Hi, the station operators we sell to want an indoor luggage delivery robot. A passenger shows it a ticket, talks to it or taps a screen, puts the cases on an open deck and follows it to the train. It finds its own way through the crowd and drives back to its dock. We expect to build 50 a year.

It has to carry 50 kg: two cabin cases of 550 x 350 x 250 mm, or one of 700 x 450 x 300, lifted no higher than 280 mm. It runs at 1.2 m/s, climbs 7 degree ramps fully loaded and crosses 10 mm lift sills. I want 8 hours on a charge; plan on 90 W average. Keep it under 620 mm wide for the barrier lanes, under 1,350 mm high so staff can see over it, and under 80 kg empty. It must turn on the spot inside a 1.2 m circle. The screen belongs between 0.9 and 1.2 m up. Whatever keeps the cases in must stand a 300 N sideways push 545 mm above the floor, and a 100 N shove at 1 m must not tip the robot.

It may never drive off a stair or platform edge. Emergency stop is category 0 to IEC 60204-1, and it must hold on a ramp without power, yet one person must be able to roll a dead robot away. The docks are already bought: 29.2 V, 10 A, two sprung electrodes 78 and 114 mm above the floor, reaching out 30 mm. Floors get mopped and wet cases drip. Staff must reach battery and electronics without stripping the body. We have a general workshop for metal, plastics and printing, with welding, and regular suppliers for castings, mouldings, extrusions, springs, circuit boards and finishing.

**Design reasoning**

**What the station asks of the wheels**

At the brief's limit the robot and its luggage weigh 80 + 50 = 130 kg. A 7 degree ramp then pulls with 130 x 9.81 x sin 7° = 155 N. Rolling at 2 % adds 26 N. The other hard cases are a full-speed stop before a stair, a shove at 1 m on a narrow body, and 300 N on the luggage's side support.

**Decisions**

1. **Tower in front, deck behind.** Luggage ahead of the tower would stand between the passenger and the screen, and before the forward camera. So a tower 223 mm deep stands at the front, and the deck behind it is loaded from the tail.

2. **Drive axle in the middle.** With the axle 300 mm further back, the front corners would sweep a circle of about 1.6 m. In the middle they sweep 1,044 mm over the bumper. That calls for casters at both ends.

3. **Rockers, not a rigid six-wheeler.** At the foot of a ramp, rigid casters would lift the drive wheels about 20 mm clear. Sprung drive wheels would stay down, but the luggage's weight would go to the casters.
   - Each drive wheel therefore shares a 15 mm steel rocker with the caster behind it. The front casters are rigid.
   - The pivot lies 150 mm behind the axle and 210 mm ahead of the trailing caster's contact, so 58 % of its load reaches the drive wheel. In all, the drive wheels carry about two fifths of the weight: 505 N at 129 kg, or 300 N of grip at friction 0.6.
   - The ramp's foot tilts the body by atan(39/470) = 4.7° against the rockers, or 5.0° in reverse. They move 5.5° each way, onto rubber buffers.
   - The pivot is only 62 mm up, so a driving force F takes just 62/360 = 0.17 F off the drive wheels.
   - Rockers and wheel carriers are of steel, as ballast. In aluminium they would leave the robot at 75 kg, and a push of 75 x 9.81 x 0.16 / 0.545 = 216 N on a side wall could tip it; I want about 225 N. Steel adds 3.9 kg, low down and none of it on the front casters.

4. **Hub motors with spring-applied brakes.** A geared motor would have to fit into the 105 mm between battery and tyre.
   - The ramp at 130 kg needs 181 N x 0.1 m / 2 = 9 N m a wheel, which is the motor's rating. At the estimated 129 kg it needs as much. Starting on the ramp at 130 kg with 0.5 m/s² takes about 12.3 N m of the 15 peak.
   - The 200 mm wheel at 115 rpm gives 1.2 m/s.
   - The brakes hold 2 x 12 / 0.1 = 240 N against the ramp's 155 N.
   - The 16 mm axle sits by its flats in a milled carrier. Half of the 505 N, 54 mm out, bends it at about 41 MPa.

5. **Two plates and a low deck.** The bottom plate is 4 mm steel, 36 mm above the floor. The upper one is 6 mm aluminium with its top at 220 mm. Posts and pivot pillars tie them together, and the 140 mm high battery fits between. The mat's top lies at 223 mm. A hatch opens over the battery and power parts; 500 N across its 248 mm span, spread over 300 mm of length, gives 17 MPa.

6. **Fences for the cases.** Two side walls have 5 mm aluminium liners with bent feet, under formed skins. With 300 N pushing 320 mm above the foot, the 460 mm long bend sees 50 MPa. Two rails hold cases 20 mm off the tower's vents, and a third stops them rolling off the tail.

7. **Tower and head.** Four 30 x 30 mm profile uprights carry the head plate, so the skins carry no frame load. The 10.1 inch screen tilts at 45° with its middle at 1,070 mm. The lidar stands on top, where one unit sees all round; at skirt height the robot's own body would hide part of the view. A depth camera and ultrasonic sensors watch what lies lower.

8. **Edges and stops.** Four laser sensors look 17° down and 15° outward, and meet the floor about 675 mm ahead of the leading casters. With 0.1 s of delay and 240 N on 129 kg, the robot stops in 0.12 + 1.2²/(2 x 1.86) = 0.51 m. A lost floor, a silent sensor or either stop button drops the contactor and lets the brakes close. A T-handle at the rear opens both brakes by cable without power; I estimate 70 N.

9. **Energy.** The dock's 29.2 V suits eight lithium iron phosphate cells. A 25.6 V, 30 Ah pack holds 768 Wh, and 768 / 90 = 8.5 h. The charging strips stand 12 mm behind the bumper's face, within the electrodes' 30 mm reach. A diode keeps them dead off the dock.

**Making fifty a year**

- Large covers: vacuum-formed ABS, routed. The sides of skirt and deck shell lean 2.5°, which is also their draft.
- Plates, liners, brackets, bands: laser cut, then bent or drilled. Sensor and button brackets are screwed from below.
- Wheel carriers and pivot blocks: milled, and placed on the rocker by one dowel in a hole and one in a slot. Rockers and carriers are zinc plated before their dowel holes are reamed.
- Posts and pivot pins: turned bar. The pins are ground where the bronze bushes run.
- Bosses, blocks, screen bezel, camera holders: printed PA12 with brass inserts where screws are undone.
- Rear panel, door, fascia: laser-cut plastic sheet. Panel and fascia are bent hot.
- Bought: hub motors, driver, casters, lidar, battery, computers, screen, cameras, sensors, switches, bumper edges. The power, controller and microphone boards are our own.

**Leads**

Motor leads leave through the axles and loop to the driver with slack for the rockers. Bundles run in clips under the hatch ledges and rise through grommets into tower and head. The skirts carry no lead.

**Assembly**

1. Fit posts, buffers, rockers, rear casters and hub motors to the bottom plate, then the power parts and boards.
2. Screw on the service panel and the sensor and button brackets; add bumpers and light strips.
3. Build the tower frame on the upper plate, set it on the posts, add the front casters, then lower the deck shell and screw on the tail rail.
4. Fit electronics plate, head plate, lidar and the finished head.
5. Slide on the front shell with its fascia; add rear panel, walls, door and the door's two rails.
6. Strap in the battery and plug it in last. Close hatch and mat.
7. Slide the skirt halves on from front and rear, four screws each from below.

Wheels and casters come out downward. The hatch gives access to the battery and power parts, and the door to the tower's electronics.

**Check against the brief**

- Cases: met, with the large one standing on end (450 x 300 mm) or the cabin cases upright in a row (500 x 350 mm). There are 612 mm between rails, 380 mm between the liners' feet and about 427 mm at the walls' top.
- Lift: met, 243 of 280 mm over the tail rail.
- 50 kg on 7°: not shown. Even a dry ramp takes all the rated torque, with rolling guessed at 2 %; drag and motor heating must be measured, or a stronger motor chosen. Wet ramps are closed to it, for the reason given under edges; the buyer has yet to be asked.
- 1.2 m/s: met, without margin, on level floors away from mapped edges.
- 10 mm sill: to be tested. Empty, the front casters need about 225 N of push against 186 N of grip, so the robot needs a run-up, about 0.2 m/s. Lift doorways would hold it to 0.1 m/s, so the controller allows 0.2 m/s over mapped sills while the way ahead is free.
- 8 h: not shown. A new pack gives 8.5 h by calculation, which leaves 6 % for ageing and reserve; a larger one must be found within the mass limit. The 90 W is to be measured.
- Width 548 of 620 mm, height 1,200 of 1,350 mm, turning circle 1,044 of 1,200 mm: met.
- Mass: about 79 kg estimated, of which 78 kg are pieces and 1 kg leads, paint and glue. That is only 1 kg under the limit; to be weighed.
- Screen height: met, 1,026 to 1,114 mm within 900 to 1,200.
- 300 N on a wall: 50 MPa at mid-length, against a yield of about 190 MPa; a push at the front end has to be worked out. The empty robot itself tips at about 255 N there, or at 227 N with the casters on that side swung inward, and could fall on someone. The brief's limit for tipping, 100 N at 1 m, comes to 100 / 0.545 = 183 N at this height. The hazard stays open: it takes a wider stance, or the buyer's word on whether an empty robot must stand the 300 N.
- 100 N at 1 m: 79 x 9.81 x 0.18 = 139 N sideways with the casters trailing, and 79 x 9.81 x 0.16 = 124 N with those on that side swung inward; to be tested.
- Edges: not shown at 1.2 m/s. On level floors at friction 0.4 the stop takes about 0.6 m of the 675 mm, but the sums here leave out the load that braking shifts off the drive wheels, and the beams' width. Both have to be worked out, then tested. More slippery floors need a lower top speed, and so does a loaded run down a 7° ramp, where at 129 kg and friction 0.4 only 0.4 x 0.4 x 129 x 9.81 - 154 = 48 N are left to stop it. The controller therefore keeps to 0.8 m/s within 2 m of mapped edges and to 0.4 m/s down mapped ramps; trips take longer, which the buyer hasn't agreed to yet. Near an edge the stop then takes 0.08 + 0.8²/(2 x 0.78) = 0.49 m even at friction 0.2. On the ramp the robot gains 0.12 m/s in the 0.1 s of delay, and stops in 0.05 + 0.52²/(2 x 0.37) = 0.42 m at friction 0.4. Braking tests have to confirm both limits or lower them. At friction 0.3 the drive wheels grip with only 0.3 x 0.4 x 129 x 9.81 = 152 N, and the loaded robot slides down the ramp at any speed, so wet ramps are closed to it in its map unless the tests show enough grip.
- Category 0 stop: built in. The holding force is met by calculation on a dry ramp, with 300 N of grip against 155 N, but not at friction 0.3; both are to be tested.
- Rolling a dead robot: to be tested.
- Dock: met, strips at 78 and 114 mm.
- Wet: not shown for mopped floors or dripping cases. The hatch is foam sealed, but the wheel wells are open below, and drips can creep under the deck shell to the well over the controller board. Splash guards and a seal there aren't in the model yet; to be tested with them. Hosing is not acceptable.
- Access: met for the battery and the electronics in base and tower, by hatch and door. Missed for the screen and microphones in the head, which can be reached only with the front shell off. The head must lift off with that shell in place, but its foot is over 1 mm a side wider than the shell's mouth, and its screws sit outside the uprights. A wider joint, screws within reach and leads long enough to lift it have to be worked out.
- Further weak spot: the bumper edges have little travel, so the robot must slow to 0.1 m/s near anything, except over mapped sills as above. Working in a crowd calls for a bumper with more travel, still to be designed.

The model that follows doesn't yet have the head that lifts off, the splash guards and the seal at the well, or the bumper with more travel. The robot mustn't go among passengers until its tipping and the speed limits for ramps and edges are tested.

design.py (build123d, millimetres) builds the pieces and their assembly, and ends with product, the parts list, where each made piece names the folder of its shop programs. Its other words: bodies: what moves as one, the first standing still; joins: how the copies of a body hold; joints: a tree, each at 0 in the pose drawn; holds_by: the pair that keeps a setting, or hand, or load; stops: copies that meet at the end of a range; couples: gears, screws, belts and cables; rolls: how it runs on the floor; cables: drawn only; order: each copy with the way it comes from, and how far; show: about six seconds of the product at work; along: threaded on before the wire is fixed; in_place: wound, tied or threaded where it sits; carries: the load of its use; yearly: how many are made in a year; spec: the ratings, loads, sizes and flows of such a product; drives: what moves each axis; tools: tool points with their payload. Part 1 of 4:

FILE: design.py
import functools
import math

from build123d import *

# The origin lies on the floor under the middle of the drive axle; the robot faces -y, and its left is +x.

# ---------------------------------------------------------------- sizes: skin
WALL = 3  # formed ABS
FRONT_WALL = 2.8  # the deep front shell draws thinner
LEAN = 2.5  # the sides of base, tower and walls lean in; it is also the draft of the tools
SLOPE = math.tan(math.radians(LEAN))
SHELL_GAP = 0.5
BASE_W, BASE_L, BASE_R = 540, 940, 95
SKIRT_Z, SKIRT_TOP, SHOULDER_R = 46, 155, 12
SKIRT_OPENING, WHEEL_NOTCH = (446, 846, 45), (498, 344)
SKIRT_TONGUE, TONGUE_Z = (40, 18, 3), 132  # the skirt's halves meet over the arches, where a tongue laps the seam
ARCH_TOP, ARCH_R, ARCH_FOOT_R, ARCH_FLANK = 120, 72, 40, 54
BUMPER_Z, BUMPER_TOP, BUMPER_W = 33, 45, 20  # the underglow passes below it
BUMPER_OUT, BUMPER_AHEAD = 4, 14  # proud of the skirt's sides and of its ends, where it leads the buttons and the charging strips
BAND_W, BAND_L, BAND_R, BAND_T = 502, 904, 76, 1.5
BAND_TAB_W, BAND_TAB_L, BAND_RELIEF = 24, 27, (2, 4.5)
BODY_W, BODY_L, BODY_R, BODY_Z = 514, 916, 82, 185
BAND_TOP = BODY_Z - SHELL_GAP
DECK_Z, DECK_EDGE_R, COLLAR_Z, COLLAR_ROOT_R = 223, 7, 241, 16
DECK_OPENING = (468, -195, 400, 20)  # width, front, rear, corner
TOWER_FRONT, TOWER_REAR, TOWER_R, TOWER_TOP = -456, -233, 80, 1032
TOWER_DRAFT, TOWER_FLUSH_Y = 1.2, -305  # the tower's sides open rearward, and are flush with the collar here
HEAD_REAR, OVERHANG_Z, OVERHANG_TOP, OVERHANG_R = -152, 895, 995, 40
BIB_Z, BIB_R, BIB_HALF, BIB_LEAN, BIB_FLARE_R = 753, 130, 146, 2, 66
GROOVE_Z, GROOVE_L, GROOVE_H, GROOVE_DEPTH, GROOVE_DRAFT, GROOVE_RIM_R, GROOVE_FLOOR_R = 659, 320, 58, 17, 20, 7, 10
FASCIA_Z, FASCIA_WRAP = 738, 17  # its foot, and the degrees by which it follows the tower's corners
FASCIA_IN = FRONT_WALL + 0.2  # behind the shell, on its bonding tape
FASCIA_BACK = TOWER_FRONT + FASCIA_IN + WALL
DEPTH_SLOT, DEPTH_AT = (86, 20, 6), (0, 933)  # width, height, corner; x, z
SCANNER_WINDOW, SCANNER_AT = (60, 50, 5), (76, 858)
CAP_Z, CAP_TOP, CAP_HALF, CAP_FRONT, CAP_REAR, CAP_EDGE_R, CAP_CREASE_R = 985, 1146, 168, -324, -174, 12, 16
FACET_TOP, FACET_FOOT, FACET_ANGLE, FACET_BLEND_R, CAP_CORNER_R = 16, 54, 38, 60, 16  # the corner facets' width at the top and at the shell's edge
CAP_DRAFT = 1.5  # front and back of the band inside the shell
SCREEN_TILT, SCREEN_WINDOW, SCREEN_DOWN = 45, (218, 124, 4.5), 107  # the window's middle lies so far down the slope
FACE_CAMERA_UP, PINHOLE_D = 88, 6
SIDE_DEPTH, SIDE_EDGE_R, SIDE_DRAFT, SIDE_GAP = 22, 7, 3, 1.5  # a wall's formed skin, without its liner
SIDE_TOP, SIDE_REAR, SIDE_FALL, SIDE_RAKE, SIDE_CORNER_R, SIDE_FOOT_R = 566, 336, 2.5, 11, 125, 18
SENSOR_Z, SONAR_X, SONAR_HOLE, BUTTON_HOLE = 114, 155, 18.5, 22.3  # 22.3: IEC 60947-5-1 panel hole
SONAR_HEAD, EYE_HEAD = (26, 8), (26, 3)  # across, proud of the bracket
STOP_HEAD, STOP_BEZEL, STOP_STROKE = (30, 17), (28, 7), 4
SONAR_PORT, STOP_PORT = 28, 32  # in the skirt, which slides off over the heads
SERVICE_NOTCH = (220, 90, 10)  # width, height, corner; the service panel shows in it

# ---------------------------------------------------------------- sizes: running gear
# The front casters stand rigid under the tower, and each drive wheel shares a rocker with the caster behind it. So all six wheels stay on the floor,
# the body's weight lies midway between front casters and pivots, and the drive wheels carry two fifths of the whole, with luggage or without.
# The pivots lie low, so that the wheels' own pull takes little weight off them.
WHEEL_D, WHEEL_W, TRACK = 200, 50, 440
ROCK = 5.5  # degrees each way; the foot and the crest of a 7 degree ramp each ask up to 5
AXLE_Z, AXLE_D, AXLE_FLATS, AXLE_END = WHEEL_D / 2, 16, 14, 90
RIM_D, MAGNET_D, GAP_D, STACK = 164, 152, 140, 26
BRAKE, BRAKE_DISC = (100, -52, -27), (90, -34, -30)  # across, and from where to where along the axle
LEVER_X, LEVER_ARM, LEVER_SWING, LEVER_W, LEVER_T, LEVER_RING = 180, 80, 20, 12, 4, 106  # the brake's hand release, which swings evenly about the upright
CABLE_STOP, CABLE_STOP_Y, WIRE_D, SHEATH_D = (14, 10), 38, 1.5, 5  # Bowden cable
WIRE_RISE, RELEASE_STROKE = LEVER_ARM * math.cos(math.radians(LEVER_SWING / 2)), round(LEVER_ARM * math.radians(LEVER_SWING))
WHEEL_SLOT, AXLE_NOTCH, AXLE_NOTCH_X = (60, 206, 10), (74, 112, 6), 163  # a wheel comes out downward
WHEEL_SLOT_X = TRACK / 2 - 2  # more room inboard, where the hub cover's screw heads turn
WHEEL_RELIEF = (52, 80, 10)  # in the upper plate's edge, for the rising tyre
CASTER_X, CASTER_FRONT, CASTER_REAR, CASTER_H, CASTER_D, CASTER_W, CASTER_TRAIL = 165, -350, 330, 125, 100, 25, 30
CASTER_PLATE, CASTER_HOLES, CASTER_OPENING = (58, 70, 3), (46, 58), 170
ROCKER_Z, ROCKER_T, ROCKER_R, ROCKER_NECK, ROCKER_PAD = CASTER_H, 15, 8, 188, (62, 76)  # the neck passes inside the tyre
ROCKER_TOP, ROCKER_ROOM = ROCKER_Z + ROCKER_T, 3
DOWEL, DOWEL_PILOT, DOWEL_SLOT, DOWEL_LEAD_IN = (6, 20), 5.8, (7, 6.05, 11), 0.4  # the second dowel of a pair stands in a slot: length, width, depth
CARRIER_X, CARRIER_W, CARRIER_L, CARRIER_H, CARRIER_CHAMFER, CARRIER_TAP, CARRIER_HOLES = 149, 34, 84, 31.5, 5, 15, (16, 66)
AXLE_CAP, AXLE_CAP_PITCH, AXLE_SLOT = (32, 52, 8), 32, 16.1
PIVOT_X, PIVOT_Y, PIVOT_Z, PIVOT_SPAN, PIVOT_END_PLAY = 180, 150, 62, 70, 0.4
BUSH, BUSH_FLANGE, BUSH_PRESS = (16, 20, 20), (24, 2), 0.04  # ISO 2795 flanged bush: bore, outside, length
PIVOT_BLOCK, PIVOT_BLOCK_HOLES, BLOCK_HOLE_DEPTH = (PIVOT_SPAN - PIVOT_END_PLAY - 2 * BUSH_FLANGE[1], 40, 80), (46, 24), 12
PIVOT_DROP = ROCKER_Z - PIVOT_Z
PIN_PLAY, SPIGOT_D, SPIGOT_PLAY, SPIGOT_L, PIN_TAP, PIN_WASHER = 0.06, 12, 0.05, 14.5, 16, (6.4, 18, 1.6)  # ISO 7093
CHEEK_T, CHEEK_W, CHEEK_EDGE = 15, 40, 10  # the screws stand so far from a cheek's edges
WEB_L, WEB_H, WEB_CHAMFER = 70, 40, 10  # the inner cheek stays under the rocker
BUFFER, BUFFER_ARM, BUFFER_STUD = (20, 10), 75, 10

# ---------------------------------------------------------------- sizes: chassis and tower frame
CLEAR = {3: 3.4, 4: 4.5, 5: 5.5, 6: 6.6, 8: 9}  # ISO 273 medium clearance holes
TAP_DRILL, TAP_RUN_OUT, UNIT_TAP = {3: 2.5, 4: 3.3, 5: 4.2, 6: 5, 8: 6.8}, 3, 8  # the run-out is drilled beyond a blind thread
SINK_D = {4: 9.2, 5: 11.4, 6: 13.6}  # take the ISO 10642 heads
BOTTOM_PLATE, BOTTOM_Z, BOTTOM_T = (520, 940, 85), 36, 4
FLOOR_Z = BOTTOM_Z + BOTTOM_T
UPPER_PLATE, UPPER_T = (486, 888, 68), 6
UPPER_TOP = DECK_Z - WALL
UPPER_Z = UPPER_TOP - UPPER_T
HATCH, HATCH_Y, HATCH_PITCH = (268, 566, 10), 108, 172  # over battery, fuses, driver, contactor and power board
HATCH_GAP, HATCH_SEAL, MAT_NOTCH = 2, (3, 5), (30, 30, 170)  # the foam is squeezed by a third; the notch takes a finger: width, depth, x
LEDGE, LEDGE_X, LEDGE_SCREWS = (34, 546, 3), 133, 18
WELL = (130, 100, 10)  # in the tower's floor, over the controller board
POST_L, CASTER_POST_L, POST_D, POST_TAP = UPPER_Z - FLOOR_Z, UPPER_Z - CASTER_H, 16, 15
SKIRT_POST_L, SKIRT_POST_D, SKIRT_POST_TAP = SKIRT_TOP - WALL - SKIRT_Z, 12, 12  # they end above the bumper, and slide out with the skirt
BUFFER_TOP = PIVOT_Z + PIVOT_DROP / math.cos(math.radians(ROCK)) - (BUFFER_ARM + BUFFER[0] / 2) * math.tan(math.radians(ROCK))
BUFFER_POST_L = round(BUFFER_TOP - BUFFER[1] - FLOOR_Z, 1)
SKIRT_SIDE_POST, SKIRT_END_POST, SKIRT_FOOT_D = (233, 200), (126, 438), 20  # the end posts slide out between the brackets
BATTERY, BATTERY_Y, PAD_T, FOAM_T, FOAM_SQUEEZE = (180, 250, 140), -30, 3, 5, 1.5
STRAP_T, STRAP_W, STRAP_Y, STRAP_SCREW_X, STRAP_FOOT = 2, 30, 70, 104, 9
STOP_W, STOP_LEG, STOP_SCREW = 120, 26, (45, 17)
DRIVER, DRIVER_Y, DRIVER_HOLES = (150, 97, 31), 208, (138, 70)
CONTACTOR_AT, CONTACTOR_HOLES = (-104, 190), 56
FUSE_BLOCK, FUSE_AT, DIODE, DIODE_AT, MINUS_BAR, MINUS_AT = (72, 36, 34), (102, 190), (70, 24, 20), (45, 140), (96, 20, 20), (-45, 140)  # all studs lie under the hatch
UNIT_FLANGE, STUD_PITCH = 14, 14
ANGLE_T, ANGLE_R, ANGLE_FOOT, ANGLE_SCREW, CLINCH_D = 3, 4, 26, 17, 5.4  # bent brackets, screwed to the chassis from below, carry all that looks through the skirt
BRACKET_Y, BRACKET_TOP, SONAR_BRACKET, BUTTON_BRACKET = 462, 131, (34, (-10, 10)), (90, (-30, 30))  # width, and x of the screws
SERVICE_Y, SERVICE_TOP, SERVICE_PANEL, SERVICE_X, SERVICE_LOW = 458, 140, (228, (-62, 0, 62)), 88, 72
CLIFF_X, CLIFF_Y, CLIFF_Z, CLIFF_DIP, CLIFF_YAW = 150, 432, 179, 17, 15  # each beam meets the floor 1000 from the axle and 300 to the side, outside the tyres
CLIFF_W, CLIFF_FOOT, CLIFF_TOE, CLIFF_HOLES, CLIFF_WINDOW = 30, 39, 16, ((0, -14), (0, -32)), (22, 16, 4)
BOARD_T, BOARD_Z, BOARD_HOLE, BOARD_R, STANDOFF_D = 1.6, 48, 3.2, 4, 4.2
POWER_BOARD, POWER_BOARD_Y, POWER_HOLES = (130, 110), 330, (120, 100)
CONTROL_BOARD, CONTROL_BOARD_Y, CONTROL_HOLES = (100, 80), -310, (90, 70)
POWER_PLUGS = {"inlet": (46, 46), "computer": (-2, 46), "stop": (-28, 46), "coil": (-44, 46), "tower": (21, -45), "glow": (42, -45), "controller": (-31, -45),
               "left brake": (-59, 1), "right brake": (-59, 12), "release": (-59, -15)}
CONTROL_PLUGS = {"power": (-15, 33), "can": (26, 33), "host": (43, 0), "front bumper": (12, -33), "rear bumper": (26, -33),
                 "sonar 1": (-10, -33), "sonar 2": (-28, -33), "sonar 3": (-43, 10), "sonar 4": (-43, -10), "pack": (-43, -24)}
LED_STRIP, LED_X, LED_Y, LED_GAP = (340, 5, 3), 251, 461, 24
LED_LEAD, LED_LEAD_HOLE = (0, -415), 12
BREAKER_HOLE = 12.5
RELEASE_L, RELEASE_FLOOR, RELEASE_INLETS, RELEASE_STEM, RELEASE_GRIP, RELEASE_PROUD = 55, 10, 6, 8, (36, 10, 6), 21
UPPER_EARTH, BOTTOM_EARTH, LUG_T, LUG_L = (-165, 235), (-108, 72), 0.8, 18
WAVE_T, WASHERS = 0.5, {4: (4.3, 9, 0.8), 5: (5.3, 10, 1)}  # DIN 137; ISO 7089
CONTACT_Z, CONTACT, CONTACT_PITCH, CONTACT_SCREWS = 96, (110, 14, 5), 36, 80  # the dock's two sprung electrodes reach them over the bumper
CONTACT_BLOCK, CONTACT_FLOOR, CONTACT_CHAMFER, CONTACT_FIXINGS = (130, 66, 12), 9, 1, 108
CONTACT_COLLAR, CONTACT_COLLAR_HOLE = (12, 6), 13  # the block's collars take the live screws through the panel
SLEEVE_D, SLEEVE_HOLE = 6, 6.5  # brass sleeves take the screws' force and the charging current past the plastic
PROFILE, PROFILE_PORT, PROFILE_TAP = 30, 6.8, 25  # 30 x 30 slot 8 frame profile
RACK_T, BOSS_D, BOSS_H = 2, 20, SIDE_DEPTH - WALL
RACK_Y = TOWER_FRONT + FRONT_WALL + BOSS_H + RACK_T
UPRIGHT_X, UPRIGHT_FRONT, UPRIGHT_REAR = 170, RACK_Y + PROFILE / 2, TOWER_REAR - WALL - PROFILE / 2
SIDE_RAIL_L = UPRIGHT_REAR - UPRIGHT_FRONT - PROFILE
HEAD_PLATE, HEAD_PLATE_T = (216, -440, -190, 66), 4  # half width, front, rear, corner
UPRIGHT_L = CAP_Z - HEAD_PLATE_T - UPPER_TOP
CROSS_RAIL_IN, SIDE_RAIL_IN, BOLT_HOLE, BOLT_SINK = 215, 130, 8.5, (14, 9)
CROSS_RAIL_L = 2 * UPRIGHT_X - PROFILE
GROMMET_HOLE, DECK_RISER, HEAD_RISER = 44, (105, -310), (45, -325)
CLIP_FOOT, CLIP_D, CLIP_RISE, CLIP_Y, CLIP_LOW_X = 20, 22, 12, 100, -130
RACK_Z, RACK_TOP, RACK_SCREW_Z, RACK_WINDOW = 272, 732, (300, 520, 700), (200, 80, 10, 640)
COMPUTER, COMPUTER_AT, COMPUTER_PORTS, VESA = (150, 128, 48), (-36, 346), 50, 75  # VESA 75, four M4
CONVERTER, CONVERTER_AT, CONVERTER_HOLES = (58, 74, 30), (80, 360), 56
ANDROID, ANDROID_AT, ANDROID_HOLES, ANDROID_LIFT = (146, 102), (-55, 520), (138, 94), 6
ROUTER, ROUTER_AT, ROUTER_HOLES = (76, 100, 25), (90, 520), 70

# ---------------------------------------------------------------- sizes: shell fittings and head
INSERT_D, INSERT_L = 5.6, 8  # the hole for an M4 heat-set insert that is 6.3 over its knurl
SHELL_BOSS_X, SHELL_BOSS_Z = 125, (290, 715)
WALL_BOSSES = [(-190, 60), (-190, 300), (30, 290), (210, 240), (270, 60)]  # along y, up the wall
LINER_FOOT, LINER_TOE, LINER_SCREW_X, LINER_SCREW_Y, LINER_RELIEF = (-170, 290), 190, 203, (-130, -85, 95, 190, 270), (5, 10)
LINER_T, LINER_R, LINER_BREAK = 5, 6.5, 0.4  # the edges that hands and luggage meet are broken
BLOCK_T, BLOCK_H, BLOCK_FOOT, BLOCK_FOOT_T = 16, 20, 36, 3
PANEL_BLOCK_W, PANEL_BLOCK_IN, PANEL_BLOCK_Z = 40, 32, (300, 560, 820)
CAP_BLOCK_W, CAP_BLOCK_IN, CAP_BLOCK_Y = 24, 14, (-355, -260)
PANEL_GAP, PANEL_TOP = 0.7, 982.5
DOOR, DOORWAY, DOOR_Z, DOOR_SCREW_Z = (372, 622, 12), (300, 596, 10), 567, (285, 820)
RAIL, RAIL_WALL, RAIL_L, RAIL_ACCESS, RAIL_CAP = 20, 2, DOOR[0], 10.5, (3, 10)  # square tube; its cap's head and plug
DOOR_RAIL_Z, DECK_RAIL_Y = (400, 735), 412  # two hold the cases off the door's vents and speakers, and one keeps them from rolling off the tail
FAN, FAN_Z, FAN_HOLES, INLET_Z, VENT_W, VENT_PITCH = (80, 25), 640, 71.5, 330, 4, 8
SPEAKER, SPEAKER_X, SPEAKER_Z, SPEAKER_HOLES = (66, 28, 10), 90, 825, 54
LIDAR_Y, LIDAR_D, LIDAR_Z, LIDAR_BANDS = -243, 102, 1128, (29, 64, 72)
LIDAR_DOWELS, LIDAR_LEAD, LIDAR_SCREW_D = 88.9, (30, 16), 6.35  # the puck's foot: 1/4-20 thread and two dowels
COLLAR_D, COLLAR_BORE, COLLAR_FLOOR, COLLAR_H, COLLAR_SCREWS, COLLAR_HOLE = 111, 102.6, 8, 27, 54, 113
MAST_T, MAST_W, MAST_HALF, MAST_SCREW, MAST_FOOT = 3, 90, 72, (90, 32), 10
MIC_AT, MIC_RING, MIC_BOARD_D, MIC_HOLE, MIC_PORT, MIC_GASKET_T = (103, -250), 70, 82, 2, 0.5, 2
DISPLAY, DISPLAY_UP, DISPLAY_DEPTH = (234, 140, 14), 2, 8
BEZEL, BEZEL_T, BEZEL_SCREWS, GASKET_T, GASKET_W = (272, -66.5, 74), 4, (254, 76), 1.5, 4
FACE_SCREWS, FACE_DEPTH = 28, 13
REAR_BUTTON = (-115, 1085)
DEPTH_CAMERA, DEPTH_SCREWS = (90, 25, 25), 45
SCANNER, SCANNER_SCREWS = (66, 56, 36), 40
HOLDER_T, HOLDER_PAD, PLUG_WINDOW, USB_SOCKET = 4, 14, (18, 12, 3), (13, 7, 6)

UPWARD = (Align.CENTER, Align.CENTER, Align.MIN)
DOWNWARD = (Align.CENTER, Align.CENTER, Align.MAX)
HANDS = (1, -1)


# ---------------------------------------------------------------- patterns and places
def corners(width, length, x=0, y=0):
    return [(x + i * width / 2, y + j * length / 2) for i in HANDS for j in HANDS]


def fourfold(x, y):
    return corners(2 * x, 2 * y)


def facing(point, way, across=None):
    """A place whose z axis points along way."""
    return Location(Plane(point, x_dir=across, z_dir=way))


def half_width(z):
    """Half the body's width at height z."""
    return BODY_W / 2 - (z - BODY_Z) * SLOPE


def tower_half(y, z):
    """Half the tower's width at a place on its side."""
    return half_width(z) + (y - TOWER_FLUSH_Y) * math.tan(math.radians(TOWER_DRAFT))


def tower_side(hand):
    """The outer face of the tower's side; hand is +1 on the robot's left."""
    return Plane((hand * BODY_W / 2, TOWER_FLUSH_Y, BODY_Z), z_dir=(hand, -math.tan(math.radians(TOWER_DRAFT)), SLOPE))


def on_skirt(end, x, z):
    """A place on the skirt's front (end = -1) or rear face, looking out."""
    return facing((x, end * (BASE_L / 2 - (z - SKIRT_Z) * SLOPE), z), (0, end, SLOPE), (-end, 0, 0))


def on_bracket(end, x, z, y=BRACKET_Y):
    """A place on the face of a bracket behind the skirt, looking out."""
    return facing((x, end * y, z), (0, end, 0), (-end, 0, 0))


def on_service_panel(x, z):
    return on_bracket(1, x, z, SERVICE_Y)


def bracket_place(end, x, y=BRACKET_Y):
    return Pos(x, end * y, FLOOR_Z) * Rot(0, 0, 90 - 90 * end)


def in_plan(places, points):
    """Where points of a piece lie, seen from above, for each of its places."""
    return [tuple((place * Pos(*at)).position)[:2] for place in places for at in points]


def foot_holes(bracket):
    return [(x, -ANGLE_SCREW) for x in bracket[1]]


def on_rack(x, z):
    return facing((x, RACK_Y, z), (0, 1, 0), (-1, 0, 0))


def on_panel(x, z):
    """A place on the rear panel's inner face, looking into the tower."""
    return facing((x, TOWER_REAR - WALL, z), (0, -1, 0), (1, 0, 0))


def on_door(x, z):
    """A place on the service door's inner face, looking into the tower."""
    return on_panel(x, z) * Pos(0, 0, -WALL)


def behind_fascia(x, z):
    return facing((x, FASCIA_BACK, z), (0, 1, 0), (-1, 0, 0))


def side_place(hand):
    """The plane in which a wall's skin meets its liner."""
    return Pos(hand * (half_width(DECK_Z) - SIDE_DEPTH), 0, DECK_Z + SIDE_GAP) * Rot(0, -hand * LEAN, 0) * facing((0, 0, 0), (hand, 0, 0), (0, hand, 0))


CASTERS = [(h * CASTER_X, y) for h in HANDS for y in (CASTER_REAR, CASTER_FRONT)]
REAR_BOLTS, FRONT_BOLTS = ([p for at in CASTERS[k::2] for p in corners(*CASTER_HOLES, *at)] for k in (0, 1))
SPACERS = [(h * x, y) for x, y in ((70, -395), (200, -215), (165, -80), (118, 413)) for h in HANDS]
BUFFERS = [(h * x, PIVOT_Y + way * BUFFER_ARM) for h in HANDS for x, way in ((CARRIER_X, -1), (CASTER_X, 1))]
WEB_X, PILLAR_X = (PIVOT_X + way * (PIVOT_SPAN + CHEEK_T) / 2 for way in (-1, 1))
WEB_SCREWS = tuple(h * (WEB_L / 2 - CHEEK_EDGE) for h in HANDS), ()  # y from the pivot, in its foot and in its top
PILLAR_SCREWS = tuple(h * (CHEEK_W / 2 - CHEEK_EDGE) for h in HANDS), (0,)
CHEEK_FEET, CHEEK_TOPS = ([(h * x, PIVOT_Y + y) for h in HANDS for x, screws in ((WEB_X, WEB_SCREWS), (PILLAR_X, PILLAR_SCREWS)) for y in screws[end]] for end in (0, 1))
CARRIER_SCREWS, CARRIER_DOWELS = ([(way * CARRIER_HOLES[0] / 2, h * CARRIER_HOLES[1] / 2) for h in HANDS] for way in (-1, 1))
BLOCK_SCREWS, BLOCK_DOWELS = corners(*PIVOT_BLOCK_HOLES), [(0, h * PIVOT_BLOCK_HOLES[1] / 2) for h in HANDS]
ROCKER_TAPS = [(CARRIER_X + x, y) for x, y in CARRIER_SCREWS] + corners(*CASTER_HOLES, CASTER_X, CASTER_REAR)
ROCKER_HOLES = corners(*PIVOT_BLOCK_HOLES, PIVOT_X, PIVOT_Y)
ROCKER_DOWELS = [(CARRIER_X + x, y) for x, y in CARRIER_DOWELS] + [(PIVOT_X + x, PIVOT_Y + y) for x, y in BLOCK_DOWELS]
SONAR_BRACKETS = [bracket_place(end, h * SONAR_X) for end in (-1, 1) for h in HANDS]
BUTTON_BRACKET_AT, SERVICE_PANEL_AT = bracket_place(-1, 0), bracket_place(1, 0, SERVICE_Y)
ANGLE_SCREWS = in_plan(SONAR_BRACKETS, foot_holes(SONAR_BRACKET)) + in_plan([BUTTON_BRACKET_AT], foot_holes(BUTTON_BRACKET)) + in_plan([SERVICE_PANEL_AT], foot_holes(SERVICE_PANEL))
CLIFF_BRACKETS = [Pos(h * CLIFF_X, end * CLIFF_Y, UPPER_Z) * Rot(0, 0, 90 - 90 * end - h * end * CLIFF_YAW) for end in (-1, 1) for h in HANDS]
CLIFF_SEAT = Pos(0, 0, CLIFF_Z - UPPER_Z) * Rot(-90 - CLIFF_DIP, 0, 0)  # on its bracket, looking along the beam
CLIFFS, CLIFF_SCREWS = [p * CLIFF_SEAT for p in CLIFF_BRACKETS], in_plan(CLIFF_BRACKETS, CLIFF_HOLES)
HATCH_ROWS = [(k - 1.5) * HATCH_PITCH for k in range(4)]
LEDGE_HOLES = [(h * LEDGE_SCREWS / 2, y) for h in HANDS for y in HATCH_ROWS]
LEDGE_FIXINGS, HATCH_SCREWS = ([(h * (LEDGE_X + way * LEDGE_SCREWS / 2), HATCH_Y + y) for h in HANDS for y in HATCH_ROWS] for way in (1, -1))
JACK_HOLES = [(x, y + HATCH_PITCH / 2) for x, y in HATCH_SCREWS[2::4]]
SKIRT_POSTS = [(h * x, end * y) for end in (-1, 1) for x, y in (SKIRT_SIDE_POST, SKIRT_END_POST) for h in HANDS]
STRAP_SCREWS = corners(2 * STRAP_SCREW_X, 2 * STRAP_Y, 0, BATTERY_Y)
STOP_SCREWS = corners(2 * STOP_SCREW[0], BATTERY[1] + 2 * STOP_SCREW[1], 0, BATTERY_Y)
DRIVER_SCREWS = corners(*DRIVER_HOLES, 0, DRIVER_Y) + [(CONTACTOR_AT[0], CONTACTOR_AT[1] + h * CONTACTOR_HOLES / 2) for h in HANDS]
DRIVER_SCREWS += [(FUSE_AT[0], FUSE_AT[1] + h * (FUSE_BLOCK[0] - UNIT_FLANGE) / 2) for h in HANDS]
DRIVER_SCREWS += [(x + h * (size[0] - UNIT_FLANGE) / 2, y) for size, (x, y) in ((DIODE, DIODE_AT), (MINUS_BAR, MINUS_AT)) for h in HANDS]
BOTTOM_TAPS = [*STRAP_SCREWS, *STOP_SCREWS, *DRIVER_SCREWS, BOTTOM_EARTH]
STANDOFFS = corners(*POWER_HOLES, 0, POWER_BOARD_Y) + corners(*CONTROL_HOLES, 0, CONTROL_BOARD_Y)
UPRIGHTS = [(h * UPRIGHT_X, y) for y in (UPRIGHT_FRONT, UPRIGHT_REAR) for h in HANDS]
CROSS_RAIL_Z = (UPPER_TOP + CROSS_RAIL_IN, UPPER_TOP + UPRIGHT_L - CROSS_RAIL_IN)
SIDE_RAIL_Z = (UPPER_TOP + SIDE_RAIL_IN, UPPER_TOP + UPRIGHT_L - SIDE_RAIL_IN)
DECK_RISERS, HEAD_RISERS = ([(h * x, y) for h in HANDS] for x, y in (DECK_RISER, HEAD_RISER))
DECK_SCREWS = [(h * 150, -205) for h in HANDS]
DECK_RAIL_SCREWS = [(h * UPRIGHT_X, DECK_RAIL_Y) for h in HANDS]
LINER_SCREWS = [(h * LINER_SCREW_X, y) for h in HANDS for y in LINER_SCREW_Y]
RACK_SCREWS = [(h * UPRIGHT_X, z) for z in RACK_SCREW_Z for h in HANDS]
SHELL_BOSSES = [(h * SHELL_BOSS_X, z) for z in SHELL_BOSS_Z for h in HANDS]
UNIT_SCREWS = corners(VESA, VESA, *COMPUTER_AT) + [(x, z + h * pitch / 2) for (x, z), pitch in ((CONVERTER_AT, CONVERTER_HOLES), (ROUTER_AT, ROUTER_HOLES)) for h in HANDS]
ANDROID_SCREWS = corners(*ANDROID_HOLES, *ANDROID_AT)
PANEL_BLOCKS = [(h, tower_half(TOWER_REAR - WALL - BLOCK_T / 2, z) - FRONT_WALL, z) for z in PANEL_BLOCK_Z for h in HANDS]  # hand, x of the bonded face, z
PANEL_SCREWS = [(h * (x - PANEL_BLOCK_IN), z) for h, x, z in PANEL_BLOCKS]
SPEAKERS = [(h * SPEAKER_X, SPEAKER_Z) for h in HANDS]
FAN_SCREWS = corners(FAN_HOLES, FAN_HOLES, 0, FAN_Z)
SPEAKER_SCREWS = [p for at in SPEAKERS for p in corners(SPEAKER_HOLES, SPEAKER_HOLES, *at)]
DOOR_SCREWS, DOOR_RAIL_SCREWS = ([(h * UPRIGHT_X, z) for z in rows for h in HANDS] for rows in (DOOR_SCREW_Z, DOOR_RAIL_Z))
CAP_FIT = WALL + SHELL_GAP
CAP_BLOCKS = [(h, tower_half(y, CAP_Z + BLOCK_H / 2) - CAP_FIT - WALL, y) for y in CAP_BLOCK_Y for h in HANDS]  # hand, x of the bonded face, y
CAP_SCREWS = [(h * (x - CAP_BLOCK_IN), y) for h, x, y in CAP_BLOCKS]
MAST_SCREWS = corners(2 * MAST_SCREW[0], 2 * MAST_SCREW[1], 0, LIDAR_Y)
MICS = [(MIC_RING / 2 * math.cos(math.radians(a)), MIC_RING / 2 * math.sin(math.radians(a))) for a in range(0, 360, 60)]
CAP_REAR_RUN = (HEAD_REAR - CAP_FIT - CAP_REAR) / (CAP_TOP - TOWER_TOP)
SCREEN = Location((0, CAP_FRONT, CAP_TOP), (90 - SCREEN_TILT, 0, 0)) * Pos(0, -SCREEN_DOWN, 0)  # x across, y up the slope, z out of the head
SONARS = [on_bracket(end, h * SONAR_X, SENSOR_Z) for end in (-1, 1) for h in HANDS]
HEAD_STOP, BRAKE_RELEASE = (facing((h * REAR_BUTTON[0], CAP_REAR + (CAP_TOP - REAR_BUTTON[1]) * CAP_REAR_RUN, REAR_BUTTON[1]), (0, 1, CAP_REAR_RUN), (-1, 0, 0)) for h in HANDS)
BUTTONS = [on_bracket(-1, 0, SENSOR_Z), HEAD_STOP]
POWER_SWITCH, HAND_RELEASE, DOCK_RECEIVER, BREAKER = (on_service_panel(h * SERVICE_X, z) for z in (SENSOR_Z, SERVICE_LOW) for h in HANDS)
CONTACTS = on_service_panel(0, CONTACT_Z)
SKIRT_HOLES = [*[(on_skirt(end, h * SONAR_X, SENSOR_Z), SONAR_PORT) for end in (-1, 1) for h in HANDS], (on_skirt(-1, 0, SENSOR_Z), STOP_PORT),
               *[(Pos(x, y, SKIRT_TOP), CLEAR[6]) for x, y in SKIRT_POSTS]]
DECK_HOLES = [(Pos(x, y, DECK_Z), CLEAR[size]) for points, size in ((DECK_SCREWS, 5), (DECK_RAIL_SCREWS, 6)) for x, y in points]
CAP_HOLES = [(HEAD_STOP, BUTTON_HOLE), (BRAKE_RELEASE, BUTTON_HOLE), (SCREEN * Pos(0, FACE_CAMERA_UP), PINHOLE_D),
             *[(Pos(MIC_AT[0] + x, MIC_AT[1] + y, CAP_TOP), MIC_HOLE) for x, y in MICS]]


# ---------------------------------------------------------------- shared sketches
def turned(*points):
    """A half section (r, z), ready to revolve about z."""
    with BuildSketch(Plane.XZ) as section:
        Polygon(*points, align=None)
    return section.sketch


def bent(points, thickness, radius, plane=Plane.XZ):
    """The section of a bent sheet, from the corners of its middle line."""
    with BuildSketch(plane) as section:
        with BuildLine():
            FilletPolyline(*points, radius=radius + thickness / 2)
        trace(line_width=thickness)
    return section.sketch


def circles(points, diameter, plane=Plane.XY):
    with BuildSketch(plane) as pattern:
        with Locations(*points):
            Circle(diameter / 2)
    return pattern.sketch


def shell_holes(holes):
    """Plugs that cut the drilled holes of a formed shell."""
    with BuildPart() as plugs:
        for place, diameter in holes:
            with Locations(place):
                Cylinder(diameter / 2, 2 * WALL + 2)
    return plugs.part


# ---------------------------------------------------------------- formed shells
@functools.cache
def skirt_body(inset=0.0, below=0.0):
    shrink = inset - below * SLOPE
    with BuildPart() as body:
        with BuildSketch(Plane.XY.offset(SKIRT_Z - below)):
            RectangleRounded(BASE_W - 2 * shrink, BASE_L - 2 * shrink, BASE_R - shrink)
        extrude(amount=SKIRT_TOP - inset - SKIRT_Z + below, taper=LEAN)
        fillet(body.edges().group_by(Axis.Z)[-1], SHOULDER_R - inset)
    return body.part


def arch_outline():
    """The wheel arch in (y, z): a round crown on two flanks that flare out at the skirt's edge."""
    apex = ARCH_TOP + ARCH_R * (1 / math.cos(math.radians(ARCH_FLANK)) - 1)
    foot = SKIRT_Z - 2
    half = (apex - foot) / math.tan(math.radians(ARCH_FLANK))
    with BuildSketch() as arch:
        Polygon((-half - 40, foot - 10), (half + 40, foot - 10), (half + 40, foot), (half, foot), (0, apex), (-half, foot), (-half - 40, foot), align=None)
        fillet([v for v in arch.vertices() if abs(abs(v.X) - half) < 0.01], ARCH_FOOT_R)
        fillet(arch.vertices().sort_by(Axis.Y)[-1], ARCH_R)
    return arch.sketch


def skirt_opening():
    with BuildSketch() as opening:
        RectangleRounded(*SKIRT_OPENING)
        Rectangle(*WHEEL_NOTCH)
        fillet([v for v in opening.vertices() if abs(abs(v.Y) - WHEEL_NOTCH[1] / 2) < 0.01], 8)
    return opening.sketch


def skirt_holes(end):
    return [(place, diameter) for place, diameter in SKIRT_HOLES if end * place.position.Y > 0]


def service_notch():
    """In (x, up the skirt from its rim); it is open below."""
    width, height, corner = SERVICE_NOTCH
    with BuildSketch() as notch:
        with Locations((0, height)):
            Rectangle(width, height + 2 * WALL, align=(Align.CENTER, Align.MAX))
        fillet(notch.vertices().group_by(Axis.Y)[-1], corner)
    return notch.sketch


def skirt_half(end):
    """The front (end = -1) or rear half. It carries no lead: with its band and posts it slides off that way, once four screws are out from below."""
    with BuildPart() as skirt:
        add(skirt_body())
        add(skirt_body(WALL, 5), mode=Mode.SUBTRACT)
        extrude(Plane.XY.offset(SKIRT_TOP + 1) * skirt_opening(), amount=-WALL - 2, mode=Mode.SUBTRACT)
        extrude(Plane.YZ * arch_outline(), amount=BASE_W, both=True, mode=Mode.SUBTRACT)
        split(bisect_by=Plane((0, end * SHELL_GAP / 2, 0), z_dir=(0, end, 0)), keep=Keep.TOP)
        add(shell_holes(skirt_holes(end)), mode=Mode.SUBTRACT)
    return skirt.part


def make_front_skirt():
    return skirt_half(-1)


def make_rear_skirt():
    with BuildPart() as skirt:
        add(skirt_half(1))
        extrude(Plane.XZ * Pos(0, SKIRT_Z) * service_notch(), amount=-BASE_L, mode=Mode.SUBTRACT)
    return skirt.part


def tongue_outline():
    with BuildSketch() as outline:
        RectangleRounded(*SKIRT_TONGUE)
    return outline.sketch


def make_skirt_tongue():
    with BuildPart() as tongue:
        extrude(tongue_outline(), amount=WALL)
    return tongue.part


@functools.cache
def deck_body(inset=0.0, below=0.0):
    """The deck with the plinth under the tower; the plinth's top is trimmed off and leaves a collar."""
    shrink, deck, top = inset - below * SLOPE, DECK_Z - inset, COLLAR_Z + 18 - inset
    step = lambda z: TOWER_REAR + SHELL_GAP - inset - (z - COLLAR_Z) * SLOPE
    with BuildPart() as body:
        with BuildSketch(Plane.XY.offset(BODY_Z - below)):
            RectangleRounded(BODY_W - 2 * shrink, BODY_L - 2 * shrink, BODY_R - shrink)
        extrude(amount=top + 5 - BODY_Z + below, taper=LEAN)
        with BuildSketch(Plane.YZ) as side:
            Polygon((-BODY_L, 0), (BODY_L, 0), (BODY_L, deck), (step(deck), deck), (step(top), top), (-BODY_L, top), align=None)
            fillet([v for v in side.vertices() if abs(v.X - step(deck)) < 0.01], COLLAR_ROOT_R + inset)
            fillet([v for v in side.vertices() if abs(v.X - step(top)) < 0.01], 12 - inset)
        extrude(amount=BODY_W, both=True, mode=Mode.INTERSECT)
        flank = lambda face: abs(face.normal_at().X) > 0.01 or abs(face.center().Y) > BODY_L / 2 - 20
        flanks = [e for f in body.faces() if flank(f) for e in f.edges()]
        fillet([e for f in body.faces() if not flank(f) and f.center().Z > BODY_Z for e in f.edges() if e in flanks], DECK_EDGE_R - inset)
    return body.part


def deck_opening():
    width, front, rear, corner = DECK_OPENING
    with BuildSketch() as opening:
        with Locations((0, (front + rear) / 2)):
            RectangleRounded(width, rear - front, corner)
    return opening.sketch


def make_deck_shell():
    with BuildPart() as deck:
        add(deck_body())
        add(deck_body(WALL, 5), mode=Mode.SUBTRACT)
        split(bisect_by=Plane.XY.offset(COLLAR_Z), keep=Keep.BOTTOM)
        extrude(Plane.XY.offset(DECK_Z + 1) * deck_opening(), amount=-WALL - 2, mode=Mode.SUBTRACT)
        add(shell_holes(DECK_HOLES), mode=Mode.SUBTRACT)
    return deck.part


@functools.cache
def tower_body(inset, z0, z1, rear):
    """The tower's form between two heights, from its front back to y = rear."""
    with BuildPart() as body:
        with Locations((0, TOWER_FRONT + inset, z0)):
            Box(BASE_W, rear - TOWER_FRONT - inset, z1 - z0, align=(Align.CENTER, Align.MIN, Align.MIN))
        for hand in (1, -1):
            split(bisect_by=tower_side(hand).offset(-inset), keep=Keep.BOTTOM)
        fillet([e for e in body.edges().group_by(Axis.Y)[0] if abs(e.center().X) > 1], TOWER_R - inset)
    return body.part


@functools.cache
def grooved_tower(inset, z0, z1, rear):
    mouth = GROOVE_H + 2 * inset * math.tan(math.radians(45 - GROOVE_DRAFT / 2))
    with BuildPart() as body:
        add(tower_body(inset, z0, z1, rear))
        with BuildSketch(Plane.XZ.offset(-TOWER_FRONT - inset)):
            with Locations((0, GROOVE_Z)):
                SlotOverall(GROOVE_L - GROOVE_H + mouth, mouth)
        extrude(amount=-GROOVE_DEPTH, taper=GROOVE_DRAFT, mode=Mode.SUBTRACT)
        ring = lambda y: [e for e in body.edges() if abs(e.center().Y - y) < 0.01 and abs(e.center().Z - GROOVE_Z) < GROOVE_H and abs(e.center().X) < GROOVE_L / 2 + inset and e.length < GROOVE_L]
        fillet(ring(TOWER_FRONT + inset + GROOVE_DEPTH), GROOVE_FLOOR_R + inset)
        fillet(ring(TOWER_FRONT + inset), GROOVE_RIM_R - inset)
    return body.part


def bib_outline():
    """The U-shaped opening in (x, z), flaring into the shell's top edge."""
    top = TOWER_TOP + 2
    half = BIB_HALF + (top - BIB_Z - BIB_R) * math.tan(math.radians(BIB_LEAN))
    foot = BIB_HALF - BIB_R * math.tan(math.radians(BIB_LEAN))
    with BuildSketch() as bib:
        Polygon((foot, BIB_Z), (half, top), (half + 70, top), (half + 70, top + 10), (-half - 70, top + 10), (-half - 70, top), (-half, top), (-foot, BIB_Z), align=None)
        fillet(bib.vertices().group_by(Axis.Y)[0], BIB_R)
        fillet([v for v in bib.vertices() if abs(abs(v.X) - half) < 0.01], BIB_FLARE_R)
    return bib.sketch


def behind_tower():
    """All that lies behind the tower's back, in (y, z): upright, then out under the head."""
    low, high = (TOWER_REAR, OVERHANG_Z), (HEAD_REAR, OVERHANG_TOP)
    with BuildSketch() as behind:
        Polygon((low[0], COLLAR_Z - 10), (HEAD_REAR + 20, COLLAR_Z - 10), (HEAD_REAR + 20, TOWER_TOP + 10), (high[0], TOWER_TOP + 10), high, low, align=None)
        fillet([v for v in behind.vertices() if COLLAR_Z < v.Y < TOWER_TOP], OVERHANG_R)
    return behind.sketch


def make_front_shell():
    foot = COLLAR_Z + SHELL_GAP
    with BuildPart() as shell:
        add(grooved_tower(0, foot, TOWER_TOP, HEAD_REAR + 5))
        add(grooved_tower(FRONT_WALL, foot - 5, TOWER_TOP + 5, HEAD_REAR + 10), mode=Mode.SUBTRACT)
        extrude(Plane.XZ.offset(-TOWER_FRONT + 1) * bib_outline(), amount=-TOWER_R, mode=Mode.SUBTRACT)
        extrude(Plane.YZ * behind_tower(), amount=BODY_W, both=True, mode=Mode.SUBTRACT)
    return shell.part


def head_section(z, corners):
    """A level section of the head from its corners (x, y, radius) on the +x side, front first."""
    with BuildSketch(Plane.XY.offset(z)) as section:
        Polygon(*[(x, y) for x, y, _ in corners], *[(-x, y) for x, y, _ in reversed(corners)], align=None)
        for x, y, radius in corners:
            fillet([v for v in section.vertices() if math.hypot(abs(v.X) - x, v.Y - y) < 0.01], radius)
    return section.sketch


@functools.cache
def cap_body(inset=0.0, below=0.0):
    """The head: a band that fits inside the front shell, and above it a frustum whose front is the screen's slope."""
    low = CAP_Z - below
    side_run = (half_width(TOWER_TOP) - CAP_FIT - CAP_HALF) / (CAP_TOP - TOWER_TOP)
    front_run = math.tan(math.radians(SCREEN_TILT))
    facet_run, turn = (FACET_FOOT - FACET_TOP) / (CAP_TOP - TOWER_TOP), math.radians(FACET_ANGLE)
    facet_lean = (side_run - facet_run) * math.sin(turn) + front_run * math.cos(turn)

    def frustum(z):
        down = CAP_TOP - z
        side_in, front_in, facet_in = (inset * math.hypot(1, run) for run in (side_run, front_run, facet_lean))
        half, front = CAP_HALF + down * side_run - side_in, CAP_FRONT - down * front_run + front_in
        facet = FACET_TOP + down * facet_run - side_in + (facet_in - front_in * math.cos(turn)) / math.sin(turn)
        blend = CAP_CORNER_R + (FACET_BLEND_R - CAP_CORNER_R) * down / (CAP_TOP - TOWER_TOP)
        return head_section(z, [(half - facet, front, CAP_CORNER_R - inset), (half, front + facet * math.tan(turn), blend - inset),
                                (half, CAP_REAR + down * CAP_REAR_RUN - inset * math.hypot(1, CAP_REAR_RUN), CAP_CORNER_R - inset)])

    def band(z):
        lean = inset + (z - CAP_Z) * math.tan(math.radians(CAP_DRAFT))
        ends = ((TOWER_FRONT + CAP_FIT + lean, TOWER_R - CAP_FIT), (HEAD_REAR - CAP_FIT - lean, CAP_CORNER_R))
        return head_section(z, [(tower_half(y, z) - CAP_FIT - inset, y, radius - inset) for y, radius in ends])

    with BuildPart() as body:
        loft([frustum(low - 5), frustum(CAP_TOP - inset)], ruled=True)
        loft([band(low), band(CAP_TOP + 5)], ruled=True, mode=Mode.INTERSECT)
        fillet([e for e in body.edges() if low + 1 < e.bounding_box().min.Z and e.bounding_box().max.Z < TOWER_TOP + 25], CAP_CREASE_R - inset)
        fillet(body.faces().sort_by(Axis.Z)[-1].edges(), CAP_EDGE_R - inset)
    return body.part


def make_head_cap():
    with BuildPart() as cap:
        add(cap_body(0, -SHELL_GAP))
        add(cap_body(WALL, 5), mode=Mode.SUBTRACT)
        with BuildSketch(Plane(SCREEN).offset(1)):
            RectangleRounded(*SCREEN_WINDOW)
        extrude(amount=-WALL - 2, mode=Mode.SUBTRACT)
        add(shell_holes([(Pos(0, LIDAR_Y, CAP_TOP), COLLAR_HOLE), *CAP_HOLES]), mode=Mode.SUBTRACT)
    return cap.part


def side_outline(inset=0.0):
    """A side wall in its own plane: u runs rearward along y, v up from the deck."""
    front, high = TOWER_REAR + SIDE_GAP, SIDE_TOP - DECK_Z
    fall, rake = math.tan(math.radians(SIDE_FALL)), math.tan(math.radians(SIDE_RAKE))
    corner_v = (high - (SIDE_REAR - front) * fall) / (1 - rake * fall)
    with BuildSketch() as outline:
        Polygon((front, 0), (SIDE_REAR, 0), (SIDE_REAR - corner_v * rake, corner_v), (front, high), align=None)
        fillet([v for v in outline.vertices() if abs(v.Y - corner_v) < 0.01], SIDE_CORNER_R)
        fillet([v for v in outline.vertices() if abs(v.Y) < 0.01 and v.X < 0], SIDE_FOOT_R)
        fillet([v for v in outline.vertices() if abs(v.Y - high) < 0.01 or abs(v.X - SIDE_REAR) < 0.01], SIDE_EDGE_R + 3)
        if inset:
            offset(amount=-inset)
    return outline.sketch


@functools.cache
def side_body(inset=0.0, below=0.0):
    with BuildPart() as body:
        extrude(Plane.XY.offset(-below) * side_outline(inset - below * math.tan(math.radians(SIDE_DRAFT))), amount=SIDE_DEPTH - inset + below, taper=SIDE_DRAFT)
        fillet(body.faces().sort_by(Axis.Z)[-1].edges(), SIDE_EDGE_R - inset)
    return body.part


def make_left_wall():
    with BuildPart() as wall:
        add(side_body(0, -SHELL_GAP))
        add(side_body(WALL, 5), mode=Mode.SUBTRACT)
    return wall.part


def make_right_wall():
    with BuildPart() as wall:
        mirror(make_left_wall(), about=Plane.YZ)
    return wall.part


# ---------------------------------------------------------------- sheet covers
def corner_axis_x(z):
    """Where the tower's flat front ends and its corner begins."""
    return tower_half(TOWER_FRONT + TOWER_R, z) - TOWER_R / tower_side(1).z_dir.X


def fascia_openings():
    with BuildSketch() as openings:
        for at, size in ((DEPTH_AT, DEPTH_SLOT), (SCANNER_AT, SCANNER_WINDOW)):
            with Locations(at):
                RectangleRounded(*size)
    return openings.sketch


def make_fascia():
    top, wrap = CAP_Z - SHELL_GAP, math.radians(FASCIA_WRAP)
    with BuildPart() as fascia:
        add(tower_body(FASCIA_IN, FASCIA_Z, top, TOWER_REAR))
        add(tower_body(FASCIA_IN + WALL, FASCIA_Z - 5, top + 5, HEAD_REAR), mode=Mode.SUBTRACT)
        split(bisect_by=Plane.XZ.offset(-TOWER_FRONT - TOWER_R / 2), keep=Keep.TOP)
        for hand in HANDS:
            edge = Plane((hand * corner_axis_x(top), TOWER_FRONT + TOWER_R, top), z_dir=(hand * math.cos(wrap), math.sin(wrap), math.cos(wrap) * SLOPE))
            split(bisect_by=edge, keep=Keep.BOTTOM)
        extrude(Plane.XZ.offset(-TOWER_FRONT) * fascia_openings(), amount=-3 * WALL, mode=Mode.SUBTRACT)
    return fascia.part


def scanner_pane():
    width, height, corner = SCANNER_WINDOW
    with BuildSketch() as pane:
        RectangleRounded(width - 0.1, height - 0.1, corner)  # inlaid and solvent bonded
    return pane.sketch


def make_scanner_window():
    with BuildPart() as window:
        extrude(scanner_pane(), amount=WALL)
    return window.part


OVERHANG = math.atan2(HEAD_REAR - TOWER_REAR, OVERHANG_TOP - OVERHANG_Z)
PANEL_KNEE = (TOWER_REAR - WALL / 2, OVERHANG_Z + WALL / 2 * math.tan(OVERHANG / 2))

PANEL_LINE = [(PANEL_KNEE[0], COLLAR_Z + SHELL_GAP), PANEL_KNEE, (PANEL_KNEE[0] + (PANEL_TOP - PANEL_KNEE[1]) * math.tan(OVERHANG), PANEL_TOP)]


def panel_openings():
    """The doorway and the screw holes in (x, z)."""
    with BuildSketch() as openings:
        with Locations((0, DOOR_Z)):
            RectangleRounded(*DOORWAY)
        add(circles(PANEL_SCREWS, CLEAR[5]))
        add(circles(DOOR_SCREWS + DOOR_RAIL_SCREWS, CLEAR[6]))
    return openings.sketch


def make_rear_panel():
    with BuildPart() as panel:
        extrude(bent(PANEL_LINE, WALL, OVERHANG_R, Plane.YZ), amount=BODY_W, both=True)
        for hand in HANDS:
            split(bisect_by=tower_side(hand).offset(-FRONT_WALL - PANEL_GAP), keep=Keep.BOTTOM)
        extrude(Plane.XZ.offset(-TOWER_REAR - 1) * panel_openings(), amount=WALL + 2, mode=Mode.SUBTRACT)
    return panel.part


def door_outline():
    """The door in (x, z), with fan outlet, speaker grilles and air inlet."""
    with BuildSketch() as outline:
        with Locations((0, DOOR_Z)):
            RectangleRounded(*DOOR)
        add(circles(DOOR_SCREWS + DOOR_RAIL_SCREWS, CLEAR[6]), mode=Mode.SUBTRACT)
        add(circles(FAN_SCREWS + SPEAKER_SCREWS, CLEAR[4]), mode=Mode.SUBTRACT)
        for (x, z), radius, rows in (((0, FAN_Z), 38, 9), *((at, 27, 6) for at in SPEAKERS)):
            for k in range(rows):
                rise = (k - (rows - 1) / 2) * VENT_PITCH
                with Locations((x, z + rise)):
                    SlotOverall(round(2 * math.sqrt(radius**2 - rise**2)), VENT_W, mode=Mode.SUBTRACT)
        with Locations((0, INLET_Z)):
            with GridLocations(100, VENT_PITCH, 2, 5):
                SlotOverall(84, VENT_W, mode=Mode.SUBTRACT)
    return outline.sketch


def make_service_door():
    with BuildPart() as door:
        extrude(door_outline(), amount=WALL)
    return door.part


def make_luggage_rail():
    """Square tube along x; its screws go in through the larger holes, and their heads lie inside."""
    with BuildPart() as rail:
        with BuildSketch(Plane.YZ):
            with Locations((0, RAIL / 2)):
                RectangleRounded(RAIL, RAIL, RAIL_WALL)
                Rectangle(RAIL - 2 * RAIL_WALL, RAIL - 2 * RAIL_WALL, mode=Mode.SUBTRACT)
        extrude(amount=RAIL_L / 2, both=True)
        with Locations(*[(h * UPRIGHT_X, 0, RAIL) for h in HANDS]):
            CounterBoreHole(CLEAR[5] / 2, RAIL_ACCESS / 2, RAIL / 2)
    return rail.part


def band_windows():
    """Where the cliff sensors' beams pass, in (x, up the band)"""
    run, yaw = BAND_L / 2 - CLIFF_Y, math.radians(CLIFF_YAW)
    x, z = CLIFF_X + run * math.tan(yaw), CLIFF_Z - run / math.cos(yaw) * math.tan(math.radians(CLIFF_DIP))
    with BuildSketch() as windows:
        with Locations(*[(h * round(x), round(z) - SKIRT_TOP) for h in HANDS]):
            RectangleRounded(*CLIFF_WINDOW)
    return windows.sketch


def make_waist_band():
    """Half of the dark band, with tabs that go under the skirt's screws."""
    (relief_w, relief_h), middle = BAND_RELIEF, BAND_T / 2
    tabs = [(Pos(h * BAND_W / 2, SKIRT_SIDE_POST[1]) * Rot(0, 0, 90 - 90 * h), BAND_W / 2 - SKIRT_SIDE_POST[0]) for h in HANDS]
    tabs += [(Pos(h * SKIRT_END_POST[0], BAND_L / 2) * Rot(0, 0, 90), BAND_L / 2 - SKIRT_END_POST[1]) for h in HANDS]
    with BuildPart() as band:
        with BuildSketch(Plane.XY.offset(SHELL_GAP)):
            RectangleRounded(BAND_W, BAND_L, BAND_R)
            RectangleRounded(BAND_W - 2 * BAND_T, BAND_L - 2 * BAND_T, BAND_R - BAND_T, mode=Mode.SUBTRACT)
        extrude(amount=BAND_TOP - SKIRT_TOP - SHELL_GAP)
        split(bisect_by=Plane.XZ.offset(-SHELL_GAP), keep=Keep.BOTTOM)
        extrude(Plane.XZ * band_windows(), amount=-BAND_L, mode=Mode.SUBTRACT)
        for place, screw in tabs:
            with Locations(place):
                Box(10, BAND_TAB_W + 2 * relief_w, relief_h, align=UPWARD, mode=Mode.SUBTRACT)
            extrude(place * bent([(-middle, relief_h + 1), (-middle, middle), (-BAND_TAB_L, middle)], BAND_T, BAND_T), amount=BAND_TAB_W / 2, both=True)
            with Locations(place * Pos(-screw, 0, BAND_T)):
                Hole(CLEAR[6] / 2, BAND_T)
    return band.part


def liner_line():
    """The liner's middle line through its foot, in the wall's own (up, out)."""
    to_wall = side_place(1).inverse()
    toe = (to_wall * Pos(LINER_TOE, 0, UPPER_TOP + LINER_T / 2)).position
    heel = toe.Y - (-LINER_T / 2 - toe.Z) * SLOPE
    return [(20, -LINER_T / 2), (heel, -LINER_T / 2), (toe.Y, toe.Z)]


def liner_face():
    (front, rear), (relief_w, relief_h) = LINER_FOOT, LINER_RELIEF
    with BuildSketch() as face:
        add(side_outline())
        with Locations(((front + rear) / 2, 0)):
            Rectangle(rear - front + 2 * relief_w, 2 * relief_h, mode=Mode.SUBTRACT)
        add(circles(WALL_BOSSES, CLEAR[5]), mode=Mode.SUBTRACT)
    return face.sketch


@functools.cache
def make_left_liner():
    front, rear = LINER_FOOT
    with BuildPart() as liner:
        extrude(liner_face(), amount=LINER_T, dir=(0, 0, -1))
        extrude(bent(liner_line(), LINER_T, LINER_R, Plane.YZ.offset(front)), amount=rear - front, dir=(1, 0, 0))
        with Locations(*[side_place(1).inverse() * Pos(LINER_SCREW_X, y, UPPER_TOP + LINER_T) for y in LINER_SCREW_Y]):
            Hole(CLEAR[5] / 2, LINER_T + 1)
    return liner.part


def make_right_liner():
    with BuildPart() as liner:
        mirror(make_left_liner(), about=Plane.YZ)
    return liner.part


def mat_outline():
    front, rear = LINER_FOOT
    with BuildSketch() as outline:
        add(deck_opening())
        offset(amount=-1)
        with Locations(*[(h * (LINER_TOE + 39), (front + rear) / 2) for h in HANDS]):
            RectangleRounded(80, rear - front + 4, 2, mode=Mode.SUBTRACT)
        with Locations((MAT_NOTCH[2], DECK_OPENING[2])):
            SlotOverall(2 * MAT_NOTCH[1], MAT_NOTCH[0], rotation=90, mode=Mode.SUBTRACT)
    return outline.sketch


def make_deck_mat():
    with BuildPart() as mat:
        extrude(mat_outline(), amount=WALL, dir=(0, 0, 1))
    return mat.part


# ---------------------------------------------------------------- chassis
def bottom_outline():
    """What the laser cuts of the bottom plate."""
    with BuildSketch() as outline:
        RectangleRounded(*BOTTOM_PLATE)
        with Locations(*[(h * WHEEL_SLOT_X, 0) for h in HANDS]):
            RectangleRounded(*WHEEL_SLOT, mode=Mode.SUBTRACT)
        with Locations(*[(h * AXLE_NOTCH_X, 0) for h in HANDS]):
            RectangleRounded(*AXLE_NOTCH, mode=Mode.SUBTRACT)
        add(circles(CASTERS, CASTER_OPENING), mode=Mode.SUBTRACT)
        add(circles(SPACERS + BUFFERS + CHEEK_FEET, CLEAR[6]), mode=Mode.SUBTRACT)
        add(circles(SKIRT_POSTS, CLEAR[5]), mode=Mode.SUBTRACT)
        add(circles(ANGLE_SCREWS, CLEAR[4]), mode=Mode.SUBTRACT)
        add(circles([LED_LEAD], LED_LEAD_HOLE), mode=Mode.SUBTRACT)
    return outline.sketch


def make_bottom_plate():
    with BuildPart() as plate:
        extrude(bottom_outline(), amount=BOTTOM_T)
        with Locations(*[(x, y, BOTTOM_T) for x, y in BOTTOM_TAPS]):
            Hole(4 / 2)  # M4
        with Locations(*[(x, y, BOTTOM_T) for x, y in STANDOFFS]):
            Hole(STANDOFF_D / 2)
    return plate.part


def angle_line(top):
    return [(-ANGLE_FOOT, ANGLE_T / 2), (-ANGLE_T / 2, ANGLE_T / 2), (-ANGLE_T / 2, top - FLOOR_Z)]


def angle_bracket(bracket, top, openings):
    """It stands on the bottom plate with its face on y = 0, looking toward +y; the openings are in (x, up the face)."""
    with BuildPart() as angle:
        extrude(bent(angle_line(top), ANGLE_T, ANGLE_R, Plane.YZ), amount=bracket[0] / 2, both=True)
        extrude(Plane.XZ * openings, amount=ANGLE_T, mode=Mode.SUBTRACT)
        with Locations(*foot_holes(bracket)):
            Hole(CLINCH_D / 2)
    return angle.part


def unit_hole(diameter):
    return circles([(0, SENSOR_Z - FLOOR_Z)], diameter)
